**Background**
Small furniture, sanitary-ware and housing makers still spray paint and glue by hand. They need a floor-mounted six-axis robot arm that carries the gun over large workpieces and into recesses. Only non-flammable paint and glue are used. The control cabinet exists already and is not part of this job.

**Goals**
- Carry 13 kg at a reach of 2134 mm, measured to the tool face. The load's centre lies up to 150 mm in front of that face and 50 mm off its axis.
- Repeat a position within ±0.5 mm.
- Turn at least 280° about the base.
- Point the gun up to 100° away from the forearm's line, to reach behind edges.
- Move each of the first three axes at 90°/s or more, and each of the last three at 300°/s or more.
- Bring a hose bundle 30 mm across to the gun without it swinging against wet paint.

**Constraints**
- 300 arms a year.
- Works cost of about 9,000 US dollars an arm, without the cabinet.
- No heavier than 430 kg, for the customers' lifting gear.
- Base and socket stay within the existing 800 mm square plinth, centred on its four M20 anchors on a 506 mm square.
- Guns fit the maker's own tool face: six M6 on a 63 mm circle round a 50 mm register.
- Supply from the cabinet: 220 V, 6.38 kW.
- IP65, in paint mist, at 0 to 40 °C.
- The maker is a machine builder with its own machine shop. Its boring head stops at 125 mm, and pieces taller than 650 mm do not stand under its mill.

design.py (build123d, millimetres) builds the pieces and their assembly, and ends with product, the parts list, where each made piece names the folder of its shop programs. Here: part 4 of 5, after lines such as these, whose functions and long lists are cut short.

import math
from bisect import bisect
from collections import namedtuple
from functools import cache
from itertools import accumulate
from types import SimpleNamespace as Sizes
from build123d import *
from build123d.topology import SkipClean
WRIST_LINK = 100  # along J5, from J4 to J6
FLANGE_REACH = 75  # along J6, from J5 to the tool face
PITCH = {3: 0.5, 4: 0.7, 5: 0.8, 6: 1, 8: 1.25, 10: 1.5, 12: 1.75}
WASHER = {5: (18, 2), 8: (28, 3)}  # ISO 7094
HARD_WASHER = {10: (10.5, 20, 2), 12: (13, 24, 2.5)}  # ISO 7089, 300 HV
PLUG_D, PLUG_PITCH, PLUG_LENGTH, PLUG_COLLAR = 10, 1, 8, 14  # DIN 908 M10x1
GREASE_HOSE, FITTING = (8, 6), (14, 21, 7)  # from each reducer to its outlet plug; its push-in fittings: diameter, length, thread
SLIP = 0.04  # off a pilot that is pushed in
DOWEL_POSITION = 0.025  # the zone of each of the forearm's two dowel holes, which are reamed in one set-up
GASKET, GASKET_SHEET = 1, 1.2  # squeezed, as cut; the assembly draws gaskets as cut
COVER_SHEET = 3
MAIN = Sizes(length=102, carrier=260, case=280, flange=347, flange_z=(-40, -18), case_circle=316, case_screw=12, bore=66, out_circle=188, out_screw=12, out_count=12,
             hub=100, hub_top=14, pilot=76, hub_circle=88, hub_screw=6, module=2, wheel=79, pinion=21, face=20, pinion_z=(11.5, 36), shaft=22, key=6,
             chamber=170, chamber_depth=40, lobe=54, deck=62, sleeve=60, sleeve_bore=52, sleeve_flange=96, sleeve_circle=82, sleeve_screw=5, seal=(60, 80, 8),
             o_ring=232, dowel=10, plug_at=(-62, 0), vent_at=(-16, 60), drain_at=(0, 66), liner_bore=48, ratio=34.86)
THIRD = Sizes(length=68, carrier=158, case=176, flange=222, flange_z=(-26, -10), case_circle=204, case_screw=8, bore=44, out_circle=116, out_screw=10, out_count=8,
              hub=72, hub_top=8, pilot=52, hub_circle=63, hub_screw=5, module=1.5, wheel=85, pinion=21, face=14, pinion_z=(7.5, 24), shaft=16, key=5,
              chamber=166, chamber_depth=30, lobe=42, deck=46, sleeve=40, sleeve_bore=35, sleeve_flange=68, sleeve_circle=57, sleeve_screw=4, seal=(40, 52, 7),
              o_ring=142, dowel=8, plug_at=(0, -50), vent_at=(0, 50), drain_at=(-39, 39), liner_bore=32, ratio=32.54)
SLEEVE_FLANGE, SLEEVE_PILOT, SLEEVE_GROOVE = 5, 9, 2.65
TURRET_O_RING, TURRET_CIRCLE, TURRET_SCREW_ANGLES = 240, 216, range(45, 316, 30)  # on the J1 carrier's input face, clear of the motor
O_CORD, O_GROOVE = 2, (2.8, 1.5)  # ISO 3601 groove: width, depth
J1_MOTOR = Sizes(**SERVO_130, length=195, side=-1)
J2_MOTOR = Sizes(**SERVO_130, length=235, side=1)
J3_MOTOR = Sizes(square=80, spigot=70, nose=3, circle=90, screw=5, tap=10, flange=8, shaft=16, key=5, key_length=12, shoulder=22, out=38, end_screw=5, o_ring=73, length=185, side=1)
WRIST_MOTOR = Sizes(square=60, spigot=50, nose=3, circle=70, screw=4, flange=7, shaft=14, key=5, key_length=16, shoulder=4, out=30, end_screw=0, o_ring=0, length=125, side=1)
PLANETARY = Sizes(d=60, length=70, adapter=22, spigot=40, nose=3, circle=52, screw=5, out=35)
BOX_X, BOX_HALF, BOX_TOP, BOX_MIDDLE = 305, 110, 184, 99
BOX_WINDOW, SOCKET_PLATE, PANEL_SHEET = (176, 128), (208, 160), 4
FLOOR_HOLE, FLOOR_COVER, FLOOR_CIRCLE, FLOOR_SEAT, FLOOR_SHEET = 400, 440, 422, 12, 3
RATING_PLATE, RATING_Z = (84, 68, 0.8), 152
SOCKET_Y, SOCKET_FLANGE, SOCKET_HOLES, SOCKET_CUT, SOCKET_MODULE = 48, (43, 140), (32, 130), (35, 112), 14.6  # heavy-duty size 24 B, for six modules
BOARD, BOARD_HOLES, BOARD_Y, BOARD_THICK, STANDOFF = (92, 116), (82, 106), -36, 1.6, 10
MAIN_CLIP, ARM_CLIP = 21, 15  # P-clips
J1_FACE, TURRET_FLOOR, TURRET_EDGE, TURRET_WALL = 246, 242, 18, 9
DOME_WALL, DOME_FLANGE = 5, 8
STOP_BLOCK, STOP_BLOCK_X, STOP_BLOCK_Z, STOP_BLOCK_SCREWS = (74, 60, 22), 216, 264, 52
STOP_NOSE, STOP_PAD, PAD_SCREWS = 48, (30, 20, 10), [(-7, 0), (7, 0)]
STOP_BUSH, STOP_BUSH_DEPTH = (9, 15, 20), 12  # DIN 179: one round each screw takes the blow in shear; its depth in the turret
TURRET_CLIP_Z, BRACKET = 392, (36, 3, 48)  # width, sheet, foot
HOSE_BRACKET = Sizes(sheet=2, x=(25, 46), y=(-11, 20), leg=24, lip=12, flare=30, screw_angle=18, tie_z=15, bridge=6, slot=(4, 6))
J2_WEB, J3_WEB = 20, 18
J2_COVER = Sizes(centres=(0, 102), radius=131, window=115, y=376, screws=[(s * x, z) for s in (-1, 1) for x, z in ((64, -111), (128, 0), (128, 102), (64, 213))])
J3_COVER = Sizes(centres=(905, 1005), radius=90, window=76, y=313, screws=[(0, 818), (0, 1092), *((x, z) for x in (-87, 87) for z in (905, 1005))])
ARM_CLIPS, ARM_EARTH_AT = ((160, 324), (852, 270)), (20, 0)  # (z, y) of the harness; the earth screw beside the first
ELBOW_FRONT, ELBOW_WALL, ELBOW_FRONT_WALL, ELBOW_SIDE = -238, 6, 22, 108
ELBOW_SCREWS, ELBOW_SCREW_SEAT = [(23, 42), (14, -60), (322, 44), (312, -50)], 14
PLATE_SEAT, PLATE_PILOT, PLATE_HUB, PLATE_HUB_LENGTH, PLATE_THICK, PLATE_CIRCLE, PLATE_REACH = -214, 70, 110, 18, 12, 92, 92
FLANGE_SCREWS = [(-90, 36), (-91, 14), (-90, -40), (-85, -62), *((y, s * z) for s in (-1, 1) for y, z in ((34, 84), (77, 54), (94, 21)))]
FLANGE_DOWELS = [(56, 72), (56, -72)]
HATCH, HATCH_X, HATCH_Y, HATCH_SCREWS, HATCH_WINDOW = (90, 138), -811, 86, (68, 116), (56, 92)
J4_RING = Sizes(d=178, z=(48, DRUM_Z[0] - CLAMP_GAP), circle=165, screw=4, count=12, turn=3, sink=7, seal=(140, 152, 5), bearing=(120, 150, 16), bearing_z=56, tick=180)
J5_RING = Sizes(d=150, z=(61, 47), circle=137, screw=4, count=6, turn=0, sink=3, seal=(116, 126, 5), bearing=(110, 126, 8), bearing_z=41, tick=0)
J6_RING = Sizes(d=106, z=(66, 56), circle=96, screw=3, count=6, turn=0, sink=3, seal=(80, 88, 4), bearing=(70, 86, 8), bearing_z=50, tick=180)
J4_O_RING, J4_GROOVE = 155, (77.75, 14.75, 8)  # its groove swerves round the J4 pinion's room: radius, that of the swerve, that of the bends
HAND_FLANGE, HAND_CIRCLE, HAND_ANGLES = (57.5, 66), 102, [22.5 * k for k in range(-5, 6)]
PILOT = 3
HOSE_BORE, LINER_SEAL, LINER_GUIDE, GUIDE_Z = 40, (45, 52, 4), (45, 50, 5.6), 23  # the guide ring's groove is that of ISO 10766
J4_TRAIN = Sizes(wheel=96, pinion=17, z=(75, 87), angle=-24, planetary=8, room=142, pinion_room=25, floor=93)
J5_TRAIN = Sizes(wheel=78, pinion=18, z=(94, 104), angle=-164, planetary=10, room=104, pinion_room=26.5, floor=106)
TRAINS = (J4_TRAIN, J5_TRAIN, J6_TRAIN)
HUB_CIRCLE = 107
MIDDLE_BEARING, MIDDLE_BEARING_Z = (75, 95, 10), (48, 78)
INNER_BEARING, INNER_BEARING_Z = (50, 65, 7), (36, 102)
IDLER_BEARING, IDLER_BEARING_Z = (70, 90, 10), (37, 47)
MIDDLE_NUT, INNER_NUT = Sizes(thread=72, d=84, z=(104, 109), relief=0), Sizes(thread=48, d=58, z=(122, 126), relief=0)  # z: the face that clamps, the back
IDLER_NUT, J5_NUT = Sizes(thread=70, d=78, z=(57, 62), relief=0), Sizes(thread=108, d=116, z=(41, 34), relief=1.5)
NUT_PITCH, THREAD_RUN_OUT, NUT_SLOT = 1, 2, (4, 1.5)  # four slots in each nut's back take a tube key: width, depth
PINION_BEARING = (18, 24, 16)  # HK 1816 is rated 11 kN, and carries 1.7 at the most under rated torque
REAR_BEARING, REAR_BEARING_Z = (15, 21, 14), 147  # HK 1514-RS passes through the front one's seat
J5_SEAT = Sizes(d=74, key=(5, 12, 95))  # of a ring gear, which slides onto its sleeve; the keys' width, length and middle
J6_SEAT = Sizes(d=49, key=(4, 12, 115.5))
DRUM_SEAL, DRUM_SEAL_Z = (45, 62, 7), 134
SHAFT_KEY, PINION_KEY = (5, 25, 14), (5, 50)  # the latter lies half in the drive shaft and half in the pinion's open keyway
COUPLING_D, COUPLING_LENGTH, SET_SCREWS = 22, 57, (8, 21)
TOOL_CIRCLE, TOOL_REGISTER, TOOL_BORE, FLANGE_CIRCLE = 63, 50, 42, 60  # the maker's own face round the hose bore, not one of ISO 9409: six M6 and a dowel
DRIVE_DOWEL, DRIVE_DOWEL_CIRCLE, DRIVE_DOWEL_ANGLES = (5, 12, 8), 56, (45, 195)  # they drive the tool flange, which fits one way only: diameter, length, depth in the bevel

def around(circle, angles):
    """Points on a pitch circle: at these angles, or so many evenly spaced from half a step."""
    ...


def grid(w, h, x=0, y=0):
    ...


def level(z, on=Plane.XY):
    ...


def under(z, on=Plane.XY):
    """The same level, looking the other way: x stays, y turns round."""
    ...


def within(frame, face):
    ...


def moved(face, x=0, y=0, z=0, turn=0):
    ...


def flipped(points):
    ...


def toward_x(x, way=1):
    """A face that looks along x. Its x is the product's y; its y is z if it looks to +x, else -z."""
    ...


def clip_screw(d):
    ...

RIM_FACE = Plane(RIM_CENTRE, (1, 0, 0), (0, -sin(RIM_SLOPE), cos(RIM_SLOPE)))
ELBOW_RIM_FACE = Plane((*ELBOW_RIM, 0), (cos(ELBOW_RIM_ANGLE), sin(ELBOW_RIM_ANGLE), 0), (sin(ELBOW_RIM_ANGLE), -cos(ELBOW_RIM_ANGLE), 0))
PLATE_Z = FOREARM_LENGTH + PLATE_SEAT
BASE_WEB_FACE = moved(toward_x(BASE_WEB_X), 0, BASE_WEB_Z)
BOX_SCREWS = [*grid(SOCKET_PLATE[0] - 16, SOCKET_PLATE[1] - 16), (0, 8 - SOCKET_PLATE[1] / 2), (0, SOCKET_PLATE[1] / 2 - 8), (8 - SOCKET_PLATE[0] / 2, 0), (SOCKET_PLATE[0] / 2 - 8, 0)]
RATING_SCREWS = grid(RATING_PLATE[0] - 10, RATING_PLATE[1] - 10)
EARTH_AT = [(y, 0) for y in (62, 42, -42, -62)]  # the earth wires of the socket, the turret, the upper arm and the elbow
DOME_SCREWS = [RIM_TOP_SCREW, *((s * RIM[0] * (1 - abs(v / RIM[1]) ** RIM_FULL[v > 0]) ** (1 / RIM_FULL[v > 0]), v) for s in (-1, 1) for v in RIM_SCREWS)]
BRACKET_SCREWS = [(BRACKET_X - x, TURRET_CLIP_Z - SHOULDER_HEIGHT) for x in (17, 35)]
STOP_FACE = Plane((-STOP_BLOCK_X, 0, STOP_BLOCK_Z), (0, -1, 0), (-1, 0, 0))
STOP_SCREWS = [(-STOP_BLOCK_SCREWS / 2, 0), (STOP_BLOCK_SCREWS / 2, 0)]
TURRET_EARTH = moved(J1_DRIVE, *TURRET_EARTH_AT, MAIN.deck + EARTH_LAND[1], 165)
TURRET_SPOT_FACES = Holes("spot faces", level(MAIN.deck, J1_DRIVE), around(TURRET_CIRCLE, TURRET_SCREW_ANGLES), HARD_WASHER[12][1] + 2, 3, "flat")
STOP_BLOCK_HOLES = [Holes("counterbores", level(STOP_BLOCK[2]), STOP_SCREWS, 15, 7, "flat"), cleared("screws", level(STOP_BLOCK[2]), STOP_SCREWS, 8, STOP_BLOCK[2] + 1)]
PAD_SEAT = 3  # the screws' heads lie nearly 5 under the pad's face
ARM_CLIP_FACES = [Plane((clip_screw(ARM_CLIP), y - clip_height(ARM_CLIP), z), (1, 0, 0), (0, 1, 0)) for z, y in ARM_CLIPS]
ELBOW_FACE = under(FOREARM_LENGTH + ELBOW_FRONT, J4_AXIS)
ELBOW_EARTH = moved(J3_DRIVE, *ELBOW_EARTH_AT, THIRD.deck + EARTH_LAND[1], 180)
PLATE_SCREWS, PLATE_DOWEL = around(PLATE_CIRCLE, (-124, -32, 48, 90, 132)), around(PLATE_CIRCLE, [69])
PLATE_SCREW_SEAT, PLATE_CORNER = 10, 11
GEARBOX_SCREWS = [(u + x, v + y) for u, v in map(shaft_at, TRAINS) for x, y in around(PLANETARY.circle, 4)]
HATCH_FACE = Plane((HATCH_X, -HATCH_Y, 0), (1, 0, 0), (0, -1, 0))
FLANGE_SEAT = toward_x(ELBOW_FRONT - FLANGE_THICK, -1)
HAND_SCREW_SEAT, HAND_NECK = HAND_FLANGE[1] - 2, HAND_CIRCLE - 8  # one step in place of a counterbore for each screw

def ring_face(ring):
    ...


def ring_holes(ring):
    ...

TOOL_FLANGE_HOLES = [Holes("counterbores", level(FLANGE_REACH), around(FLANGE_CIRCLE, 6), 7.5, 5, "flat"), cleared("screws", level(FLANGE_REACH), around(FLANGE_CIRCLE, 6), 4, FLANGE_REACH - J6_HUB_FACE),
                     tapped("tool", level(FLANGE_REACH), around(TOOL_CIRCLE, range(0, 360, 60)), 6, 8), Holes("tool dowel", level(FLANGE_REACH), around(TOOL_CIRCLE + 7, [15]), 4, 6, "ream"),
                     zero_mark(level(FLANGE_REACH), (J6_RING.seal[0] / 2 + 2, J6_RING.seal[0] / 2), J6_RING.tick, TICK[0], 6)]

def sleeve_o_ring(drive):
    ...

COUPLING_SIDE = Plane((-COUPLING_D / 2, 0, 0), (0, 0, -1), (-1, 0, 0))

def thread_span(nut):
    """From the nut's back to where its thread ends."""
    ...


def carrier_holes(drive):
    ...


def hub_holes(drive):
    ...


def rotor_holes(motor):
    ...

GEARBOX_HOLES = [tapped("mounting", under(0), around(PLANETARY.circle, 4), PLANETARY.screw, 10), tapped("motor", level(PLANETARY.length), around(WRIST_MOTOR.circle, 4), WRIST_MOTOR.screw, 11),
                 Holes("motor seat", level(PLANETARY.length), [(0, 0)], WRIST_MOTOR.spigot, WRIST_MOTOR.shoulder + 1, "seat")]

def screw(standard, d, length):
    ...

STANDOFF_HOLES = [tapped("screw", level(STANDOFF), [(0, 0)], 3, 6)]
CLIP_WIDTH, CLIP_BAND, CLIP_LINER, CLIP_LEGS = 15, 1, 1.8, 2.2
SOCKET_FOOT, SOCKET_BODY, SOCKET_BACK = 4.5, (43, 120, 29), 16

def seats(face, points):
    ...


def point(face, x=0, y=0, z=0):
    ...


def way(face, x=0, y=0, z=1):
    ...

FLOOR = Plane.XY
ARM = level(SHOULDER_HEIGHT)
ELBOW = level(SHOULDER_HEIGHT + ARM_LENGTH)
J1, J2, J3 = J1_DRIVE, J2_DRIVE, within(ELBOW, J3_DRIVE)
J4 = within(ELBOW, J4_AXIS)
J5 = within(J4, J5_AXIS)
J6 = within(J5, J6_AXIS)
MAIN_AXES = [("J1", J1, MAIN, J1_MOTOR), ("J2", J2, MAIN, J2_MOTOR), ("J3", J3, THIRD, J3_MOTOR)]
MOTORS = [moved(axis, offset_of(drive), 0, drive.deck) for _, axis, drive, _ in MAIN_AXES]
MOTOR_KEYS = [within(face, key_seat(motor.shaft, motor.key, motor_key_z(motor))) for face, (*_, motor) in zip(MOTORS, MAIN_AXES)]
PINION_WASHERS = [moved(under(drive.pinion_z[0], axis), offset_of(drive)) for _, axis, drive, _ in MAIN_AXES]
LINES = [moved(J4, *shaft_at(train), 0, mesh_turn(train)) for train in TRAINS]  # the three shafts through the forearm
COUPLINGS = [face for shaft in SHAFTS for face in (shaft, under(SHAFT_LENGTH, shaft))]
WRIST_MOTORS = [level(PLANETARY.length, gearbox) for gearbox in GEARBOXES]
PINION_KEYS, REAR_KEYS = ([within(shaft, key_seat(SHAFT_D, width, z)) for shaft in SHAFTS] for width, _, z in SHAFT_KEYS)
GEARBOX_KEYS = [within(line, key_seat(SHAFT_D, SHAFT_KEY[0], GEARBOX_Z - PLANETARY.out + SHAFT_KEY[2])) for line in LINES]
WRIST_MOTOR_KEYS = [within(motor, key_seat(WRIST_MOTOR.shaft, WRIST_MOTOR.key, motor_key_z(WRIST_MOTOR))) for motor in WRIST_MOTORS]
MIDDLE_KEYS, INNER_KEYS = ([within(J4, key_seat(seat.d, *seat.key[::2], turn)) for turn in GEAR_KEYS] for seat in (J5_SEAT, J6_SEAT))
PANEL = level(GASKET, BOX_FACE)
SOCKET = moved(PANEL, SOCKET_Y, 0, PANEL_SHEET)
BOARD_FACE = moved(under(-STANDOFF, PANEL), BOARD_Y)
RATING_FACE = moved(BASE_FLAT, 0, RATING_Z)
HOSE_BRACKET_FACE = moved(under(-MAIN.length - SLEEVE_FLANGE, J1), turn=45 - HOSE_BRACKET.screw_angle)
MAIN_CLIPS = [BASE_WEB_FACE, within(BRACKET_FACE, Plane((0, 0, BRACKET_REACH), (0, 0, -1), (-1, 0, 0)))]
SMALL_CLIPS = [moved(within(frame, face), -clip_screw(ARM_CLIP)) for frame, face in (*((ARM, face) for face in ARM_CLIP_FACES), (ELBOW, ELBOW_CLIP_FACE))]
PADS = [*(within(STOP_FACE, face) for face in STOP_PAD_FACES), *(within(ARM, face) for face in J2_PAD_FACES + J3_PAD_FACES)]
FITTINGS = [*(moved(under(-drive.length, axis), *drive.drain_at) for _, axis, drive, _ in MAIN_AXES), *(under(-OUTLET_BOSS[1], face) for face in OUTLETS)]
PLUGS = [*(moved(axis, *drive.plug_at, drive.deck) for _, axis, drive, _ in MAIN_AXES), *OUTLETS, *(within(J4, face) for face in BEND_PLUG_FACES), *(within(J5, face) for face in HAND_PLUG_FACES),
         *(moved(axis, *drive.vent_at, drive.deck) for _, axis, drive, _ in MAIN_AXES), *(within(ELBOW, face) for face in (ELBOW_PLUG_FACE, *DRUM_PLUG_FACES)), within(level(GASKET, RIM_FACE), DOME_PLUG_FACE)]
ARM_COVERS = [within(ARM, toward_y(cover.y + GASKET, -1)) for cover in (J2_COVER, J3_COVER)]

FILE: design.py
ELBOW_LID, HATCH_LID, ELBOW_NOSE = (within(ELBOW, face) for face in (ELBOW_RIM_FACE, HATCH_FACE, ELBOW_FACE))
BEVEL_APEXES = [J4, J5, under(WRIST_LINK, J5), J6]
EARTHS = [*(moved(BASE_WEB_FACE, *p, turn=90) for p in EARTH_AT), TURRET_EARTH, moved(within(ARM, ARM_CLIP_FACES[0]), *ARM_EARTH_AT, turn=90), within(ELBOW, ELBOW_EARTH)]  # each lug's tail lies along x
O_SEAT = O_GROOVE[1] / 2
EARTH_LUG, LOCK_WASHER = 1, (6.4, 11, 0.7)  # DIN 6798 A, under the lug


def cap(d, length, places, standard="ISO4762"):
    return Sizes(standard=standard, d=d, length=length, places=places)


def ring_screws(ring, length, axis):
    return cap(ring.screw, length, seats(level(-ring.sink, within(axis, ring_face(ring))), ring_holes(ring)[0].at))


def drive_screws(name, axis, drive, motor):
    big, k = drive is MAIN, int(name[1]) - 1
    first, *others = seats(under(-drive.length - SLEEVE_FLANGE, axis), around(drive.sleeve_circle, 4))
    return {f"{name} sleeve screw": cap(drive.sleeve_screw, 12, [first if k else level(HOSE_BRACKET.sheet, first), *others]),
            f"{name} gear screw": cap(drive.hub_screw, 25 if big else 16, seats(level(drive.hub_top + drive.face - drive.hub_screw - 0.5, axis), around(drive.hub_circle, 6))),
            f"{name} motor screw": cap(motor.screw, 25 if big else 16, seats(level(motor.flange, MOTORS[k]), around(motor.circle, 4))),
            f"{name} pinion screw": cap(motor.end_screw, 20 if big else 12, [level(WASHER[motor.end_screw][1], PINION_WASHERS[k])], "ISO7380")}


SCREWS = {
    **{name: screws for axis in MAIN_AXES for name, screws in drive_screws(*axis).items()},
    "J1 case screw": cap(12, 40, seats(level(J1_FACE + MAIN.flange_z[1]), around(MAIN.case_circle, 12))),
    "J2 case screw": cap(12, 40, seats(under(MAIN.flange_z[0], J2), around(MAIN.case_circle, 12))),
    "J3 case screw": cap(8, 30, seats(under(THIRD.flange_z[0], J3), around(THIRD.case_circle, 12))),
    "J1 output screw": cap(12, 80, seats(level(HARD_WASHER[12][2] - TURRET_SPOT_FACES.depth, TURRET_SPOT_FACES.face), TURRET_SPOT_FACES.at)),
    "J2 output screw": cap(12, 40, seats(under(-MAIN.length - J2_WEB - HARD_WASHER[12][2], J2), around(MAIN.out_circle, MAIN.out_count))),
    "J3 output screw": cap(10, 35, seats(under(-THIRD.length - J3_WEB - HARD_WASHER[10][2], J3), around(THIRD.out_circle, THIRD.out_count))),
    "Floor screw": cap(5, 12, seats(under(FLOOR_SEAT - GASKET - FLOOR_SHEET), around(FLOOR_CIRCLE, 8)), "ISO7380"),
    "Rating screw": cap(3, 5, seats(level(RATING_PLATE[2], RATING_FACE), RATING_SCREWS), "ISO7380"),
    "Panel screw": cap(5, 12, seats(level(PANEL_SHEET, PANEL), BOX_SCREWS)),
    "Socket screw": cap(4, 8, seats(level(SOCKET_FOOT, SOCKET), grid(*SOCKET_HOLES))),
    "Board screw": cap(3, 6, seats(level(BOARD_THICK, BOARD_FACE), grid(*BOARD_HOLES))),
    "Earth screw": cap(6, 10, [level(EARTH_LUG + LOCK_WASHER[2], land) for land in EARTHS]),
    "Clip screw": cap(6, 12, [moved(face, clip_screw(d), 0, CLIP_LEGS) for faces, d in ((MAIN_CLIPS, MAIN_CLIP), (SMALL_CLIPS, ARM_CLIP)) for face in faces]),
    "Bracket screw": cap(6, 12, seats(level(MAIN.deck + BRACKET[1], J2), BRACKET_SCREWS)),
    "Stop screw": cap(8, 40, seats(level(STOP_BLOCK[2] - STOP_BLOCK_HOLES[0].depth, STOP_FACE), STOP_SCREWS)),
    "Pad screw": cap(4, 10, [seat for pad in PADS for seat in seats(level(PAD_SEAT, pad), PAD_SCREWS)], "ISO7380"),
    "Dome screw": cap(6, 16, seats(level(GASKET + DOME_FLANGE - 1, RIM_FACE), DOME_SCREWS)),
    "J2 cover screw": cap(6, 16, seats(under(-COVER_SHEET, ARM_COVERS[0]), flipped(J2_COVER.screws))),
    "J3 cover screw": cap(6, 16, seats(under(-COVER_SHEET, ARM_COVERS[1]), flipped(J3_COVER.screws))),
    "Elbow cover screw": cap(6, 25, seats(level(ELBOW_SCREW_SEAT, ELBOW_LID), ELBOW_SCREWS)),
    "Plate screw": cap(6, 25, seats(level(-PLATE_SCREW_SEAT, ELBOW_NOSE), flipped(PLATE_SCREWS))),
    "Gearbox screw": cap(5, 16, seats(under(PLATE_Z + PLATE_HUB_LENGTH + 4, J4), flipped(GEARBOX_SCREWS))),
    "Wrist motor screw": cap(4, 16, [seat for motor in WRIST_MOTORS for seat in seats(level(WRIST_MOTOR.flange, motor), around(WRIST_MOTOR.circle, 4))]),
    "Set screw": cap(4, 4, [moved(within(coupling, COUPLING_SIDE), z, 0, -SLIP / 2) for coupling in COUPLINGS for z in SET_SCREWS], "ISO4026"),
    "Forearm screw": cap(6, 25, seats(within(ELBOW, FLANGE_SEAT), flipped(FLANGE_SCREWS))),
    "Hatch screw": cap(5, 12, seats(level(GASKET + COVER_SHEET, HATCH_LID), grid(*HATCH_SCREWS))),
    "J4 ring screw": ring_screws(J4_RING, 20, J4),
    "J5 ring screw": ring_screws(J5_RING, 20, J5),
    "J6 ring screw": ring_screws(J6_RING, 14, J6),
    "Hub screw": cap(5, 50, seats(level(J4_TRAIN.z[1], J4), around(HUB_CIRCLE, 8))),
    "Hand screw": cap(4, 16, seats(level(HAND_SCREW_SEAT, J5), around(HAND_CIRCLE, HAND_ANGLES))),
    "Flange screw": cap(4, 16, seats(level(FLANGE_REACH - TOOL_FLANGE_HOLES[0].depth, J6), around(FLANGE_CIRCLE, 6))),
}


def each(piece, faces):
    return [face.location * piece for face in faces]


def screws(name):
    kind = SCREWS[name]
    return each(screw(kind.standard, kind.d, kind.length), kind.places)


# ================================================================ the product's tables
def n(name, *numbers):
    """The names of copies: these, or else the first, or all of a set of screws."""
    return [f"{name}-{k}" for k in numbers or range(1, len(SCREWS[name].places) + 1 if name in SCREWS else 2)]


def ones(*names):
    return [copy for name in names for copy in n(name)]


def threads_of(sets):
    return [{"male": False, "d": h.d, "pitch": h.pitch, "from": point(h.face, *p), "to": point(h.face, *p, -h.depth)} for h in sets if h.kind == "tap" for p in h.at]


def made(material, finish, *names):
    return {name: {"folder": name.lower().replace(" ", "_"), "material": material, "finish": finish} for name in names}


def bought(what, material, finish, grams, holes=(), **more):
    return {"bought": what, "material": material, "finish": finish, "grams": grams, **({"threads": threads_of(holes)} if holes else {}), **more}


def reducer_pieces(name, what, drive, grams):
    return {f"{name} {part}": bought(what, "alloy steel 42CrMo4", "blackened steel", g, holes) for part, g, holes in zip(("case", "carrier", "input"), grams, ((), carrier_holes(drive), hub_holes(drive)))}


def motor_pieces(name, rating, motor, grams):
    what = f"AC servo motor {motor.square} mm, 220 V {rating}, with shaft seal, 24 V brake and multi-turn encoder"
    return {f"{name} motor": bought(what, "aluminium", "black paint", grams[0]), f"{name} rotor": bought(what, "steel C45", "bright steel", grams[1], rotor_holes(motor))}


def bearing_pieces(name, kind, sizes, grams, parts=("outer", "inner")):
    return {f"{name} {part}": bought("{} {} x {} x {}".format(kind, *sizes), "bearing steel", "ground steel", g) for part, g in zip(parts, grams)}

def pieces():
    red, black = "#e0161c paint", "#1c1c1e paint"
    seals = {"Main seal": (MAIN.seal, 39), "J3 seal": (THIRD.seal, 14), "Drum seal": (DRUM_SEAL, 17), "J4 seal": (J4_RING.seal, 34), "J5 seal": (J5_RING.seal, 23), "J6 seal": (J6_RING.seal, 10),
             "Liner seal": (LINER_SEAL, 3)}  # those of J4, J5 and J6 are slimmer than DIN 3760 lists, and moulded to order
    rings = {"Main motor O-ring": J1_MOTOR.o_ring, "J3 motor O-ring": J3_MOTOR.o_ring, "J1 case O-ring": MAIN.case + 5, "J2 case O-ring": MAIN.case + 5, "J3 case O-ring": THIRD.case + 5,
             "J2 output O-ring": MAIN.o_ring, "J3 output O-ring": THIRD.o_ring, "Turret O-ring": TURRET_O_RING, "Main sleeve O-ring": sleeve_o_ring(MAIN), "J3 sleeve O-ring": sleeve_o_ring(THIRD),
             "J5 O-ring": J5_RING.bearing[1], "J6 O-ring": J6_RING.bearing[1], "Hand O-ring": IDLER_BEARING[1]}
    keys = {"Main key": (J1_MOTOR.key, J1_MOTOR.key_length), "J3 key": (J3_MOTOR.key, J3_MOTOR.key_length), "Wrist motor key": (WRIST_MOTOR.key, WRIST_MOTOR.key_length),
            "Shaft key": SHAFT_KEY, "Pinion key": PINION_KEY, "Middle key": J5_SEAT.key, "Inner key": J6_SEAT.key}
    sealed_cup = "drawn cup needle roller bearing HK1514-RS, sealed on one side,"
    table = {
        **made("cast iron", black, "Base"), **made("ductile iron", red, "Turret"),
        **made("aluminium A356", red, "Dome", "Upper arm", "Elbow housing", "Elbow cover", "Forearm", "Wrist bend", "Wrist hand"),  # the foundry tempers them to T6, which no step lists
        **made("steel DC01", black, "Floor cover", "Socket plate", "J2 cover", "J3 cover", "Hatch", "Window cover"), **made("steel DC01", "zinc steel", "Harness bracket", "Hose bracket"),
        **made("steel DC01", "bright steel", "Middle shim", "Inner shim", "Idler shim"), **made("acetal (POM)", "white plastic", "Main sleeve liner", "J3 sleeve liner"),
        **made("aluminium 5052-H32", black, "Rating plate"), **made("aluminium 6061-T6", "aluminium", "Motor plate"), **made("steel C45", "ground steel", "J4 wear ring", "J5 wear ring"),
        **made("rubber NBR", "black rubber", "Socket gasket", "Dome gasket", "Elbow gasket", "Forearm gasket", "Window gasket"),
        **made("foam", "black rubber", "Floor gasket", "J2 gasket", "J3 gasket", "Hatch gasket"),
        **made("TPU", "#7a4418 plastic", "Stop pad"), **made("alloy steel 42CrMo4", "blackened steel", "Bore liner"), **made("FR4", "green plastic", "Encoder board"),
        **made("steel C45", "blackened steel", "Stop block", "J4 ring", "J5 ring", "J6 ring", "Tool flange"), **made("steel C45", "bright steel", "Main sleeve", "J3 sleeve", "J4 hub", "Drive shaft", "Coupling"),
        **made("steel C45", "bright steel", "Middle spacer", "Inner spacer", "Middle nut", "Inner nut", "Idler nut", "J5 nut"),
        **made("case-hardening steel 16MnCr5", "ground steel", "Main centre gear", "J3 centre gear", "Main pinion", "J3 pinion", "J4 pinion", "J5 pinion", "J6 pinion", "J4 gear", "J5 gear", "J6 gear",
               "Middle sleeve", "Inner sleeve", "J5 hub", "Idler", "Output bevel"),
        **reducer_pieces("Main reducer", f"hollow RV cycloidal reducer 200C, {MAIN.ratio}:1, 1960 N m, with main bearings and seal", MAIN, (17000, 26000, 2000)),
        **reducer_pieces("J3 reducer", f"hollow RV cycloidal reducer 50C, {THIRD.ratio}:1, 490 N m, with main bearings and seal", THIRD, (5200, 8800, 600)),
        **motor_pieces("J1", "2 kW 9.5 N m", J1_MOTOR, (8000, 3000)), **motor_pieces("J2", "3 kW 14.3 N m", J2_MOTOR, (10200, 3800)),
        **motor_pieces("J3", "1.2 kW 3.8 N m", J3_MOTOR, (3100, 1100)), **motor_pieces("Wrist", "400 W 1.27 N m", WRIST_MOTOR, (1250, 450)),
        **{f"{name} gearbox {part}": bought(f"low-backlash planetary gearbox {PLANETARY.d} mm, {train.planetary}:1, 5 arcmin", "steel C45", "bright steel", grams, holes)
           for name, train in (("J4", J4_TRAIN), ("Hand", J5_TRAIN)) for part, grams, holes in (("case", 650, GEARBOX_HOLES), ("output", 280, ()), ("input", 90, ()))},
        **bearing_pieces("J4 bearing", "crossed roller bearing", J4_RING.bearing, (390, 330)), **bearing_pieces("J5 bearing", "crossed roller bearing", J5_RING.bearing, (80, 70)),
        **bearing_pieces("J6 bearing", "crossed roller bearing", J6_RING.bearing, (55, 50)), **bearing_pieces("Middle bearing", "angular contact ball bearing 71815 AC, paired,", MIDDLE_BEARING, (80, 70)),
        **bearing_pieces("Inner bearing", "angular contact ball bearing 71810 AC, paired,", INNER_BEARING, (28, 24)), **bearing_pieces("Idler bearing", "angular contact ball bearing 71814 AC, paired,", IDLER_BEARING, (75, 65)),
        **bearing_pieces("Pinion bearing", "drawn cup needle roller bearing HK1816,", PINION_BEARING, (9, 8.5), ("outer", "cage")),
        **bearing_pieces("Rear bearing", sealed_cup, REAR_BEARING, (6.5, 5.5), ("outer", "cage")), "Pinion seal": bought("{} {} x {} x {}".format(sealed_cup, *REAR_BEARING), "rubber NBR", "black rubber", 0.2),
        "J4 O-ring": bought(f"O-ring {J4_O_RING} x {O_CORD}, NBR, as it lies in its groove", "rubber NBR", "black rubber", 1.9),
        "Flange dowel": bought("hardened dowel pin {} m6 x {}, steel, ISO 8734".format(*DRIVE_DOWEL), "bearing steel", "ground steel", 1.8),
        **{name: bought("rotary shaft seal {} x {} x {}, type A, FKM".format(*sizes), "rubber FKM", "black rubber", grams) for name, (sizes, grams) in seals.items()},
        **{name: {"bought": f"ORING {bore}x{O_CORD}"} for name, bore in rings.items()},
        **{name: bought(f"parallel key DIN6885 A {w} x {w} x {length}, steel C45", "steel C45", "bright steel", round(w * w * length * 0.0074, 1)) for name, (w, length, *_) in keys.items()},
        **{f"{name} clip {part}": bought(f"P-clip {d} mm, band {CLIP_WIDTH} wide, rubber-lined steel, M6", *looks, **more) for name, d in (("Main", MAIN_CLIP), ("Arm", ARM_CLIP))
           for part, looks, more in (("band", ("zinc steel", "zinc steel", 12), {}), ("liner", ("rubber", "black rubber", 2.5), {"flexible": True}))},
        **{name: {"bought": f"{kind.standard} M{kind.d}x{kind.length}" + " 12.9" * name.endswith("output screw"),
                  "finish": "blackened steel" if name.endswith(("case screw", "output screw")) else "zinc steel"} for name, kind in SCREWS.items()},
        "Main dowel": {"bought": f"ISO2338 {MAIN.dowel}x20"}, "J3 dowel": {"bought": f"ISO2338 {THIRD.dowel}x20"}, "Stop bush": bought("hardened bush DIN 179 A {} x {} x {}".format(*STOP_BUSH), "bearing steel", "ground steel", 17.5),
        "Small dowel": {"bought": "ISO2338 6x16"}, "Liner guide": bought("split rod guide ring {} x {} x {}, PTFE with bronze".format(*LINER_GUIDE), "PTFE", "brown plastic", 6), "Clip nut": {"bought": "ISO4032 M6"},
        "Main washer": bought("extra large washer ISO7094 M8, 28 x 3", "mild steel", "zinc steel", 13), "J3 washer": bought("extra large washer ISO7094 M5, 18 x 2", "mild steel", "zinc steel", 3.6),
        "Screw plug": bought("screw plug DIN908 M10x1, steel, hexagon socket 5", "mild steel S235", "zinc steel", 7.3, threads=[{"male": True, "d": PLUG_D, "pitch": PLUG_PITCH, "from": [0, 0, 0], "to": [0, 0, -PLUG_LENGTH]}]),
        **{name: bought("hardened washer ISO7089 M{}, {} x {} x {}, 300 HV".format(d, *HARD_WASHER[d]), "steel C45", "zinc steel", grams) for name, d, grams in (("Output washer", 12, 6.3), ("J3 output washer", 10, 3.6))},
        "Hose fitting": bought(f"straight push-in fitting M10x1, coated taper thread, for {GREASE_HOSE[0]} mm hose, nickel-plated brass", "brass", "nickel", 17,
                               threads=[{"male": True, "d": PLUG_D, "pitch": PLUG_PITCH, "from": [0, 0, 0], "to": [0, 0, -FITTING[2]]}]),
        "Earth lock washer": bought("serrated lock washer DIN 6798 A 6.4, for the earth lug", "spring steel", "zinc steel", 0.4),
        "Sealing ring": bought("flat sealing ring DIN 7603 10 x 13.5 x 1, copper, for M10", "copper, annealed", "copper", 0.55),
        "Standoff": bought(f"male-female hexagon standoff M3 x {STANDOFF} + {PANEL_SHEET}, 5.5 across flats, brass", "brass", "brass", 2,
                           threads=[{"male": True, "d": 3, "pitch": PITCH[3], "from": [0, 0, 0], "to": [0, 0, -PANEL_SHEET]}, *threads_of(STANDOFF_HOLES)]),
        "Socket": bought("heavy-duty connector, bulkhead housing 24 B with flange gasket and six crimp modules: 3 x 4 contacts 830 V 40 A, 2 x 12 contacts 250 V 10 A, 36 signal contacts, PE", "aluminium", black, 480),
    }
    for shaft, name, nut in (("Middle sleeve", "Middle nut", MIDDLE_NUT), ("Inner sleeve", "Inner nut", INNER_NUT), ("Idler", "Idler nut", IDLER_NUT), ("J5 hub", "J5 nut", J5_NUT)):
        start, end = ([0, 0, z] for z in thread_span(nut))
        for piece in (shaft, name):
            table[piece]["threads"] = [{"male": piece == shaft, "d": nut.thread, "pitch": NUT_PITCH, "from": start, "to": end}]
    return table


REDUCERS = [[f"{name} reducer {part}-{k}" for part in ("case", "carrier", "input")] for name, k in (("Main", 1), ("Main", 2), ("J3", 1))]
GEARBOX_COPIES = [[f"{name} gearbox {part}-{k}" for part in ("case", "output", "input")] for name, k in (("J4", 1), ("Hand", 1), ("Hand", 2))]
OUTPUT_WASHERS, J3_OUTPUT_WASHERS = (n(name, *range(1, drive.out_count + 1)) for name, drive in (("Output washer", MAIN), ("J3 output washer", THIRD)))
J1_OUTPUT_WASHERS = n("Output washer", *(MAIN.out_count + k + 1 for k in range(len(TURRET_SCREW_ANGLES))))


def shared(piece, k):
    """The copy at J1, J2 or J3 of a piece that the first two share."""
    return f"Main {piece}-{k + 1}" if k < 2 else f"J3 {piece}-1"


def plugs(*numbers):
    return n("Screw plug", *numbers) + n("Sealing ring", *numbers)


def earth(k):
    return [f"Earth lock washer-{k}", f"Earth screw-{k}"]


def bodies():
    table = {
        "base": ["Base-1"],
        "turret": [*ones("Turret", "Dome", "Dome gasket", "Dome screw", "Stop block", "Stop screw", "Harness bracket", "Bracket screw", "Clip nut", "J1 output screw", "J1 sleeve screw", "J2 case screw", "J2 case O-ring",
                         "J1 motor", "J2 motor", "J1 motor screw", "J2 motor screw", "Main sleeve", "Main sleeve O-ring", "Main dowel", "Turret O-ring"), REDUCERS[0][1], REDUCERS[1][0], *n("Main seal", 1, 2), *n("Main motor O-ring", 1, 2),
                   *n("Stop pad", 1, 2), *n("Pad screw", *range(1, 5)), *n("Stop bush", 1, 2), *plugs(1, 2, 4, 11, 12, 17), "Main clip band-2", "Main clip liner-2", "Clip screw-2", "Main sleeve liner-1", *earth(5),
                   *J1_OUTPUT_WASHERS, *n("Hose fitting", 1, 4), "Hose bracket-1"],
        "upper arm": [*ones("Upper arm", "J2 cover", "J3 cover", "J2 gasket", "J3 gasket", "J2 cover screw", "J3 cover screw", "J2 output screw", "J3 output screw", "J2 sleeve screw", "J3 sleeve screw",
                            "J2 output O-ring", "J3 output O-ring", "J3 sleeve", "J3 sleeve O-ring", "J3 dowel"), REDUCERS[1][1], REDUCERS[2][1], "Main sleeve-2", "Main sleeve O-ring-2", "Main dowel-2", *OUTPUT_WASHERS,
                      *n("Stop pad", 3, 4, 5, 6), *n("Pad screw", *range(5, 13)), *plugs(5, 6), *n("Arm clip band", 1, 2), *n("Arm clip liner", 1, 2), *n("Clip screw", 3, 4), *earth(6),
                      *J3_OUTPUT_WASHERS, "Main sleeve liner-2", "J3 sleeve liner-1", *n("Hose fitting", 2, 3, 5, 6)],
        "forearm": [*ones("Elbow housing", "Elbow cover", "Elbow gasket", "Elbow cover screw", "J3 case screw", "J3 case O-ring", "J3 motor", "J3 motor screw", "J3 motor O-ring", "J3 seal", "Motor plate", "Plate screw",
                          "Gearbox screw", "Wrist motor screw", "Forearm", "Forearm screw", "Hatch", "Hatch gasket", "Hatch screw", "Forearm gasket", "Window cover", "Window gasket", "J4 O-ring",
                          "Drum seal", "J4 ring", "J4 seal", "J4 ring screw", "J4 bearing outer"), REDUCERS[2][0], *(case for case, *_ in GEARBOX_COPIES), *n("Wrist motor", 1, 2, 3), *n("Small dowel", 1, 2, 3), *n("Pinion seal", 1, 2, 3),
                    *n("Pinion bearing outer", 1, 2, 3), *n("Rear bearing outer", 1, 2, 3), *ones("Pinion bearing cage", "Rear bearing cage"), *plugs(3, 13, 14, 15, 16), "Arm clip band-3", "Arm clip liner-3", "Clip screw-5", *earth(7)],
        "wrist bend": [*ones("Wrist bend", "J4 wear ring", "J4 hub", "J4 gear", "Hub screw", "J4 bearing inner", "J5 bearing outer", "J5 ring", "J5 O-ring", "J5 seal", "J5 ring screw", "Bore liner"),
                       *n("Middle bearing outer", 1, 2), *plugs(7, 8)],
        "wrist hand": [*ones("Wrist hand", "J5 wear ring", "J5 hub", "J5 nut", "Hand screw", "Hand O-ring", "J5 bearing inner", "J6 bearing outer", "J6 ring", "J6 O-ring", "J6 seal", "J6 ring screw"), "Bore liner-2", *n("Idler shim", 1, 2),
                       *n("Idler bearing outer", 1, 2), *plugs(9, 10)],
        "flange": [*ones("Tool flange", "Flange screw", "Output bevel", "J6 bearing inner"), "Liner seal-4", "Liner guide-4", *n("Flange dowel", 1, 2)],
        "middle sleeve": [*ones("Middle sleeve", "J5 gear", "Middle shim", "Middle spacer", "Middle nut"), *n("Middle key", 1, 2), *n("Middle bearing inner", 1, 2), *n("Inner bearing outer", 1, 2)],
        "inner sleeve": [*ones("Inner sleeve", "J6 gear", "Inner shim", "Inner spacer", "Inner nut", "Liner seal", "Liner guide"), *n("Inner key", 1, 2), *n("Inner bearing inner", 1, 2)],
        "idler": [*ones("Idler", "Idler nut"), *n("Idler bearing inner", 1, 2), *n("Liner seal", 2, 3), *n("Liner guide", 2, 3)],
        "J5 cages": ["Pinion bearing cage-2", "Rear bearing cage-2"], "J6 front cage": ["Pinion bearing cage-3"], "J6 rear cage": ["Rear bearing cage-3"],
    }
    for k in range(3):
        main, wrist, pair = f"J{k + 1}", f"J{k + 4}", (2 * k + 1, 2 * k + 2)
        table[f"{main} centre gear"] = [shared("centre gear", k), REDUCERS[k][2], *n(f"{main} gear screw")]
        table[f"{main} rotor"] = [*ones(f"{main} rotor", f"{main} pinion screw"), *(shared(piece, k) for piece in ("pinion", "key", "washer"))]
        table[f"{wrist} shaft"] = [f"{wrist} pinion-1", f"Drive shaft-{k + 1}", f"Pinion key-{k + 1}", GEARBOX_COPIES[k][1], *n("Coupling", *pair), *n("Set screw", *range(4 * k + 1, 4 * k + 5)), *n("Shaft key", k + 1, k + 4)]
        table[f"{wrist} rotor"] = [f"Wrist rotor-{k + 1}", GEARBOX_COPIES[k][2], f"Wrist motor key-{k + 1}"]
    return table


def joins():
    pressed = {"Turret-1": n("Main seal", 1, 2) + n("Stop bush", 1, 2), "Elbow housing-1": ["J3 seal-1", *n("Small dowel", 1, 2)], "Motor plate-1": ["Small dowel-3"],
               "Forearm-1": ["Drum seal-1", *n("Pinion bearing outer", 1, 2, 3), *n("Rear bearing outer", 1, 2, 3)],
               **{f"J{k} ring-1": [f"J{k} seal-1"] for k in (4, 5, 6)}, **{REDUCERS[k][1]: [shared("dowel", k)] for k in range(3)}, **{shared("sleeve", k): [shared("sleeve liner", k)] for k in range(3)},
               "J4 hub-1": ["J4 bearing inner-1"], "J5 hub-1": ones("J5 bearing inner", "J5 wear ring"), "Wrist bend-1": ["J4 wear ring-1"], "Inner sleeve-1": ["Liner seal-1"],
               "Idler-1": n("Liner seal", 2, 3), "Output bevel-1": ["J6 bearing inner-1", "Liner seal-4", *n("Flange dowel", 1, 2)]}
    bonded = {"Forearm-1": ones("Forearm gasket", "Window gasket"), "Window gasket-1": ["Window cover-1"], **{f"Drive shaft-{k}": n("Coupling", 2 * k - 1, 2 * k) for k in (1, 2, 3)}}
    snapped = {shared("sleeve", k): [shared("sleeve liner", k)] for k in range(3)}
    return [[copy, seat, how] for how, table in (("press", pressed), ("snap", snapped), ("glue", bonded)) for seat, copies in table.items() for copy in copies]


def tolerances():
    """The forearm goes onto both of its dowels only if their holes lie equally far apart in the two castings."""
    table, face = {}, toward_x(ELBOW_FRONT)
    for name, depth in (("Elbow housing", PILOT), ("Forearm", -PILOT)):
        holes = [point(face, *p, depth) for p in FLANGE_DOWELS]
        table[name] = {"datums": [point(face, FLANGE_SCREWS[0][0]), holes[0]], "features": [{"at": hole, "size": "H7", "position": DOWEL_POSITION} for hole in holes]}
    return table


def hinge(name, on, moves, axis, span=None):
    return {"name": name, "type": "hinge", "on": on, "moves": moves, "at": point(axis), "axis": way(axis), **({"range": span} if span else {})}


def motion():
    """Joints and couples. The wrist is a differential: the turn of the J5 and the J6 shaft is a sum, with one hinge for each of its shares."""
    # The ranges are the controller's. The padded stops of J1, J2 and J3 meet about 2, 7 and 5 degrees beyond them.
    joints = [hinge("J1", "base", "turret", J1, [-162.5, 162.5]), hinge("J2", "turret", "upper arm", J2, [-124, 124]), hinge("J3", "upper arm", "forearm", under(0, J3), [-57, 237]),
              hinge("J4", "forearm", "wrist bend", J4, [-180, 180]), hinge("J5", "wrist bend", "wrist hand", J5, [-180, 180]), hinge("J6", "wrist hand", "flange", J6, [-360, 360])]
    couples = []

    def geared(body, on, axis, drive, ratio, between, **more):
        joints.append(hinge(body, on, body, axis))
        couples.append({"follows": body, "drive": drive, "ratio": ratio, "between": between, **more})

    for k, ((name, axis, drive, _), on, ratio) in enumerate(zip(MAIN_AXES, ("turret", "turret", "forearm"), (MAIN.ratio - 1, MAIN.ratio, THIRD.ratio))):
        geared(f"{name} centre gear", on, axis, name, ratio, REDUCERS[k][:0:-1], unit=True)
        geared(f"{name} rotor", on, MOTORS[k], f"{name} centre gear", -drive.wheel / drive.pinion, [shared("pinion", k), shared("centre gear", k)])
    geared("middle sleeve", "wrist bend", J4, "J5", -1, ones("Middle sleeve", "J5 hub"))
    geared("idler", "wrist hand", J5, "J6", 1, ones("Idler", "Output bevel"))
    geared("inner sleeve", "middle sleeve", J4, "idler", -1, ones("Inner sleeve", "Idler"))
    shares = [[("J4 shaft", "J4")], [("J5 cages", "J4"), ("J5 shaft", "middle sleeve")], [("J6 front cage", "J4"), ("J6 rear cage", "middle sleeve"), ("J6 shaft", "inner sleeve")]]
    for k, (train, line) in enumerate(zip(TRAINS, LINES)):
        name, on = f"J{k + 4}", "forearm"
        for body, drive in shares[k]:
            geared(body, on, level(REAR_BEARING_Z, line), drive, -train.wheel / train.pinion, ones(f"{name} pinion", f"{name} gear"))
            on = body
        geared(f"{name} rotor", "forearm", WRIST_MOTORS[k], on, train.planetary, GEARBOX_COPIES[k][:0:-1], unit=True)
    return joints, couples


def drives():
    """Rated is motor torque x ratio x efficiency. The peak is three times that or what the reducer bears, and at the wrist, for its teeth, twice."""
    motors = [ones(f"J{k} motor", f"J{k} rotor") for k in (1, 2, 3)] + [[f"Wrist motor-{k}", f"Wrist rotor-{k}"] for k in (1, 2, 3)]
    ratings = [(1030, 3090, 101.4), (1590, 4780, 105.6), (425, 1225, 130.49), (53, 106, 368.4), (48, 96, 415.38), (35, 70, 545.45)]
    return [{"joint": f"J{k + 1}", "by": by, "rated": rated, "peak": peak, "speed": speed, "brake": True, **({"with": f"J{k}"} if k > 3 else {})} for k, (by, (rated, peak, speed)) in enumerate(zip(motors, ratings))]


# ---------------------------------------------------------------- order of assembly
def put(copies, face=None, travel=0):
    """A step: the copies come in along the face's normal, from its front if travel is positive."""
    return {"put": [copies] if isinstance(copies, str) else copies, **({"from": way(face, z=math.copysign(1, travel)), "travel": abs(travel)} if face else {})}


def lead(copy, face, *moves):
    return {"put": [copy], "path": [way(face, *move) for move in moves]}


def aside(name, face, travel, *steps):
    return [{"group": name, "steps": list(steps)}, put(f"@{name}", face, travel)]


def tighten(name, *numbers):
    kind = SCREWS[name]
    return put(n(name, *numbers), kind.places[numbers[0] - 1 if numbers else 0], kind.length + 10)


def tighten_from_side(name, lift, outward, sink=0):
    """Screws under an overhang come in sideways, then go down their holes, aslant through a deep counterbore."""
    def moves(seat):
        out = Vector(outward(seat.origin))
        return [seat.z_dir * lift, *[seat.z_dir * sink + out.normalized() * 1.5] * bool(sink), out]

    return [{"put": [copy], "path": [[round(v, 3) for v in move] for move in moves(seat)]} for copy, seat in zip(n(name), SCREWS[name].places)]


def radially(axis):
    return lambda p: Vector(way(axis, *tuple(axis.to_local_coords(p))[:2], 0))


def close_ports(*numbers):
    return [put(f"{piece}-{k}", PLUGS[k - 1], 20) for k in numbers for piece in ("Sealing ring", "Screw plug")]


def fit_fitting(k):
    return put(f"Hose fitting-{k}", FITTINGS[k - 1], 20)


def fit_arm_fittings():
    """Through the windows at J2 and J3."""
    return [lead("Hose fitting-5", ARM, (70, 0, 0), (0, 62, -80), (0, 8, -64), (0, 100, 0)), lead("Hose fitting-6", ARM, (60, 0, 0), (0, 0, 117), (0, 100, 0))]


def fit_pads(*numbers):
    return [step for k in numbers for step in (put(f"Stop pad-{k}", PADS[k - 1], 20), tighten("Pad screw", 2 * k - 1, 2 * k))]


def fit_earths(*numbers):
    return [put(copy, EARTHS[k - 1], 30) for k in numbers for copy in earth(k)]


def fit_clip(name, k, face, screw_number, *way_in):
    return [put([f"{name} clip band-{k}", f"{name} clip liner-{k}"], face, 30), lead(f"Clip screw-{screw_number}", face, (0, 0, 22), *way_in)]


def bearing(name, k=1, parts=("outer", "inner")):
    return [f"{name} bearing {part}-{k}" for part in parts]


def fit_reducer(k, travel):
    name, axis, drive, _ = MAIN_AXES[k]
    rings = [put(f"{name} case O-ring-1", axis, 60), put(f"{name} output O-ring-1", axis, -20)] if k else [put("Turret O-ring-1", axis, 30), put("J1 case O-ring-1", axis, -80)]
    length = drive.length + drive.deck + 20
    sleeve = aside(f"{name} sleeve", axis, -length, put(shared("sleeve", k)), put(shared("sleeve liner", k), axis, length), put(shared("sleeve O-ring", k), axis, length))
    bracket = [] if k else [put("Hose bracket-1", HOSE_BRACKET_FACE, 30)]
    return [*aside(f"{name} reducer", axis, travel, put(REDUCERS[k]), put(shared("dowel", k), axis, -30 if k else 30), *rings, put(shared("centre gear", k), axis, 30), tighten(f"{name} gear screw"),
                   *sleeve, *bracket, tighten(f"{name} sleeve screw"), fit_fitting(k + 1)), tighten(f"{name} case screw")]


def fit_motor(k):
    name, axis, _, motor = MAIN_AXES[k]
    fixing = [tighten(f"{name} motor screw")] if k else tighten_from_side("J1 motor screw", motor.length + 40, lambda p: (0, -300, 0))
    return [*aside(f"{name} motor", axis, 300, put(ones(f"{name} motor", f"{name} rotor")), put(shared("motor O-ring", k), axis, -60), put(shared("key", k), MOTOR_KEYS[k], 80), put(shared("pinion", k), axis, -40),
                   put(shared("washer", k), axis, -10), tighten(f"{name} pinion screw")), *fixing]


def fit_wrist_motor(k):
    """Each gear motor gets its drive shaft on the bench."""
    motor = aside(f"J{k + 4} motor", J4, 50, put([f"Wrist motor-{k + 1}", f"Wrist rotor-{k + 1}"]), put(f"Wrist motor key-{k + 1}", WRIST_MOTOR_KEYS[k], 40))
    shaft = aside(f"J{k + 4} shaft", J4, -40, put(f"Drive shaft-{k + 1}"), put(f"Pinion key-{k + 1}", PINION_KEYS[k], 20), put(f"Coupling-{2 * k + 1}", J4, -60),
                  put(f"Shaft key-{k + 1}", REAR_KEYS[k], 20), put(f"Coupling-{2 * k + 2}", J4, 40))
    four = range(4 * k + 1, 4 * k + 5)
    return [*aside(f"J{k + 4} gear motor", J4, 850, put(GEARBOX_COPIES[k]), *motor, tighten("Wrist motor screw", *four), put(f"Shaft key-{k + 4}", GEARBOX_KEYS[k], 40), *shaft, tighten("Set screw", *four[2:])),
            tighten("Gearbox screw", *four)]


def fit_pinion_bearings(k):
    """A stepped mandrel presses each cup home from the front."""
    parts = ("outer", "cage")
    return [put([*bearing("Rear", k + 1, parts), f"Pinion seal-{k + 1}"], J4, -110), put(bearing("Pinion", k + 1, parts), J4, -90)]


def fit_pinion(k):
    """One at a time, in sight through the hatch."""
    return [put(f"J{k + 4} pinion-1", J4, -140), put(n("Set screw", 4 * k + 1, 4 * k + 2), SCREWS["Set screw"].places[4 * k], 90)]


def fit_liner_seal(k):
    return [put(f"Liner {piece}-{k}", BEVEL_APEXES[k - 1], -20) for piece in ("guide", "seal")]


def fit_ring(name, axis, seal_from, travel):
    return aside(f"{name} ring", axis, travel, put(f"{name} ring-1"), put(f"{name} seal-1", axis, seal_from))


def fit_ring_gear(sleeve, gear, keys):
    return [*(lead(f"{sleeve} key-{k}", key, (0, 0, 3.2), (60, 0, 0)) for k, key in enumerate(keys, 1)), put(f"{gear} gear-1", J4, 60), put(f"{sleeve} nut-1", J4, 40)]


def fit_wrist():
    """Shims, ball bearings, spacers and ring gears all slide on by hand, and come off again behind their nut. The bevels in the bend are tried in mesh on the bench.

    The J4 ring is screwed home before the J5 ring covers its lower screws.
    """
    inner = aside("inner sleeve", J4, -130, put("Inner sleeve-1"), put("Inner shim-1", J4, 110), put(bearing("Inner", 1), J4, 110), put("Inner spacer-1", J4, 110), *fit_liner_seal(1))
    sleeves = aside("wrist sleeves", J4, -140, put("Middle sleeve-1"), put("Middle shim-1", J4, 70), put(bearing("Middle", 1), J4, 70), put("Middle spacer-1", J4, 70), *inner, put(bearing("Inner", 2), J4, 40),
                    put("Bore liner-1", J4, -30))
    hub = aside("J4 hub", J4, 100, put("J4 hub-1"), put(bearing("J4"), J4, -30), *sleeves, put("J4 gear-1", J4, 70), put(bearing("Middle", 2), J4, 70))
    idler = aside("idler", J5, 60, put("Idler-1"), put(bearing("Idler", 1), J5, 60), put(bearing("Idler", 2), J5, 50), put("Idler nut-1", J5, 40), *fit_liner_seal(2), *fit_liner_seal(3))
    second = aside("J5 hub", J5, 80, put("J5 hub-1"), put("J5 wear ring-1", J5, 20), put(bearing("J5"), J5, -40), put("J5 nut-1", J5, -30), put("Idler shim-1", J5, 40), *idler)
    first = aside("wrist bend", J4, -100, put("Wrist bend-1"), put("J4 wear ring-1", J4, 20), *fit_ring("J4", J4, -20, 30), *hub, tighten("Hub screw"),
                  *fit_ring_gear("Middle", "J5", MIDDLE_KEYS), *fit_ring_gear("Inner", "J6", INNER_KEYS), *second)
    bevel = aside("output bevel", J6, 70, put("Output bevel-1"), put(n("Flange dowel", 1, 2), J6, 20), put(bearing("J6"), J6, 20), *fit_liner_seal(4))
    return [put("J4 O-ring-1", J4, -20), *first, *tighten_from_side("J4 ring screw", 20.2, radially(J4), J4_RING.sink), put("J5 O-ring-1", J5, 60), *fit_ring("J5", J5, 20, 60), tighten("J5 ring screw"),
            put("Idler shim-2", J5, 40), put("Hand O-ring-1", J5, 40), put("Bore liner-2", J5, 30), put("Wrist hand-1", J5, 100), *tighten_from_side("Hand screw", 18.2, radially(J5)),
            *bevel, put("J6 O-ring-1", J6, 20), *fit_ring("J6", J6, 20, 30), tighten("J6 ring screw"), put("Tool flange-1", J6, 30), tighten("Flange screw"), *close_ports(7, 8, 9, 10, 15, 16)]

def order():
    # No step lists the grease, the threadlocker on the lock nuts and on all but the earth screws, or the sealant on screws that pass a wall
    panel = aside("socket plate", PANEL, 60, put("Socket plate-1"), put("Socket-1", PANEL, 30), *tighten_from_side("Socket screw", 12, lambda p: (0, 0, p.Z - BOX_MIDDLE)), put(n("Standoff", 1, 2, 3, 4), PANEL, -20), put("Encoder board-1", PANEL, -20), tighten("Board screw"))
    motors = aside("wrist motors", J4, 1100, put("Motor plate-1"), put("Small dowel-3", J4, -20), *(step for k in range(3) for step in fit_wrist_motor(k)))
    elbow = aside("elbow", J3, 100, put("Elbow housing-1"), *fit_reducer(2, -120), put("J3 seal-1", J3, 250), *close_ports(3, 13, 14), put(n("Small dowel", 1, 2), J4, -20))
    forearm = aside("forearm", J4, -640, put("Forearm-1"), put("Drum seal-1", J4, -80), *(step for k in range(3) for step in fit_pinion_bearings(k)),
                    *(put(copy, J4, 20) for copy in ones("Window gasket", "Window cover", "Forearm gasket")))
    covers = [step for gasket, cover, screw_name, face, travel in (("Floor gasket", "Floor cover", "Floor screw", FLOOR, -30), ("Hatch gasket", "Hatch", "Hatch screw", HATCH_LID, 30),
                                                                   ("Elbow gasket", "Elbow cover", "Elbow cover screw", ELBOW_LID, 200), ("J3 gasket", "J3 cover", "J3 cover screw", ARM_COVERS[1], -30),
                                                                   ("J2 gasket", "J2 cover", "J2 cover screw", ARM_COVERS[0], -30), ("Dome gasket", "Dome", "Dome screw", RIM_FACE, 200))
              for step in (put(n(gasket), face, travel), put(n(cover), face, travel), tighten(screw_name))]
    # The harness is drawn in once the elbow hangs on the arm; its clips and earth screws follow, all through the covers and the socket's window.
    harness = [*fit_clip("Main", 1, MAIN_CLIPS[0], 1), *fit_clip("Main", 2, MAIN_CLIPS[1], 2, (0, 0, 30), (-300, 0, 0)), put("Clip nut-1", MAIN_CLIPS[1], -20),
               *(step for k, face in enumerate(SMALL_CLIPS[:2], 1) for step in fit_clip("Arm", k, face, k + 2)), *fit_earths(*range(1, 8))]
    return [put("Base-1"), *covers[:3], put("Rating plate-1", RATING_FACE, 90), tighten("Rating screw"),
            *fit_reducer(0, 150), put("Turret-1", J1, 100), put(J1_OUTPUT_WASHERS, J1, 30), tighten("J1 output screw"), put("Main seal-1", J1, 400), *fit_reducer(1, -200), put("Main seal-2", J2, 400),
            *close_ports(1, 2, 4, 11, 12), fit_fitting(4),
            put("Harness bracket-1", J2, 300), tighten("Bracket screw"), put(n("Stop bush", 1, 2), STOP_FACE, 100), *aside("stop block", STOP_FACE, 100, put("Stop block-1"), *fit_pads(1, 2)), tighten("Stop screw"),
            put("Upper arm-1", J2, -150), put(OUTPUT_WASHERS, J2, -90), tighten("J2 output screw"), *fit_pads(3, 4, 5, 6), *close_ports(5, 6), *fit_arm_fittings(),
            *elbow, put(J3_OUTPUT_WASHERS, J3, -100), tighten("J3 output screw"), *harness, *fit_motor(0), *fit_motor(1), *motors, tighten("Plate screw"), *fit_clip("Arm", 3, SMALL_CLIPS[2], 5), *fit_motor(2),
            put("Socket gasket-1", PANEL, 20), *panel, tighten("Panel screw"), *forearm, *tighten_from_side("Forearm screw", 30, lambda p: (0, math.copysign(110, p.Y), 0)),
            *(step for k in range(3) for step in fit_pinion(k)), *fit_wrist(), *covers[3:], *close_ports(17)]


# ---------------------------------------------------------------- wiring
# Rails, all from the control cabinet through the base socket; its stop button drops the drives' contactor and the brakes.
#   U V W of each axis   its servo drive, 220 V three-phase; J1 7.5 A, J2 10 A, J3 5 A, J4 to J6 2.6 A, three times that for seconds;
#                        in the socket J1, J2 and J3 each have a module of 40 A contacts, the wrist and the brakes 10 A contacts
#   BRK+ BRK-            that drive's brake output, 24 V; J1 and J2 0.9 A, J3 0.5 A, J4 to J6 0.3 A
#   5V 0V SD+ SD-        that drive's encoder input, 5 V 0.15 A and RS-485, by way of the encoder board
#   VBAT                 two lithium cells on the encoder board, 3.6 V, each behind a diode, fused; 0.1 mA for each encoder's turn counter
#   SCREEN               round each SD pair; on the board's earthed stand-offs, and on through the socket to the drive
#   PE                   to each motor; to the base, and from there to the turret, the upper arm and the elbow by wires of their own
PHASES = [("AWG14", 7.5, 0.9), ("2.5 mm2", 10, 0.9), ("AWG18", 5, 0.5), *[("AWG20", 2.6, 0.3)] * 3]  # wire, motor amps, brake amps
ENCODER_CORES = [("5V", "red", 0.15), ("0V", "black", 0.15), ("SD+", "blue", 0.02), ("SD-", "white", 0.02), ("SCREEN", "grey", 0), ("VBAT", "brown", 0.001)]
FREE_LENGTH = {"signal 1": 130, "signal 2": 120, "stud": 240, "power": 225, "wrist and brakes": 225, "turret": 545, "shoulder": 512, "arm": 690, "elbow": 380, "J1 tie": 104, "J1 outlet": 328, "J2 outlet": 465, "J3 outlet": 235,
               "base stud 2": 70, "base stud 3": 70, "base stud 4": 90, "turret stud": 150, "shoulder stud": 110, "elbow stud": 95, "J1 motor": 125, "J1 encoder": 155, "J2 motor": 220, "J2 encoder": 245,
               "J3 motor": 225, "J3 encoder": 300, "J4 motor": 160, "J4 encoder": 185, "J5 motor": 170, "J5 encoder": 150, "J6 motor": 160, "J6 encoder": 170,
               **{f"J{k} board": length for k, length in enumerate((267, 264, 261, 258, 255, 275), 1)}}  # of each run, by its far end


def encoder_net(axis, core):
    return core if core in ("0V", "VBAT", "SCREEN") else f"{axis}_{core}"
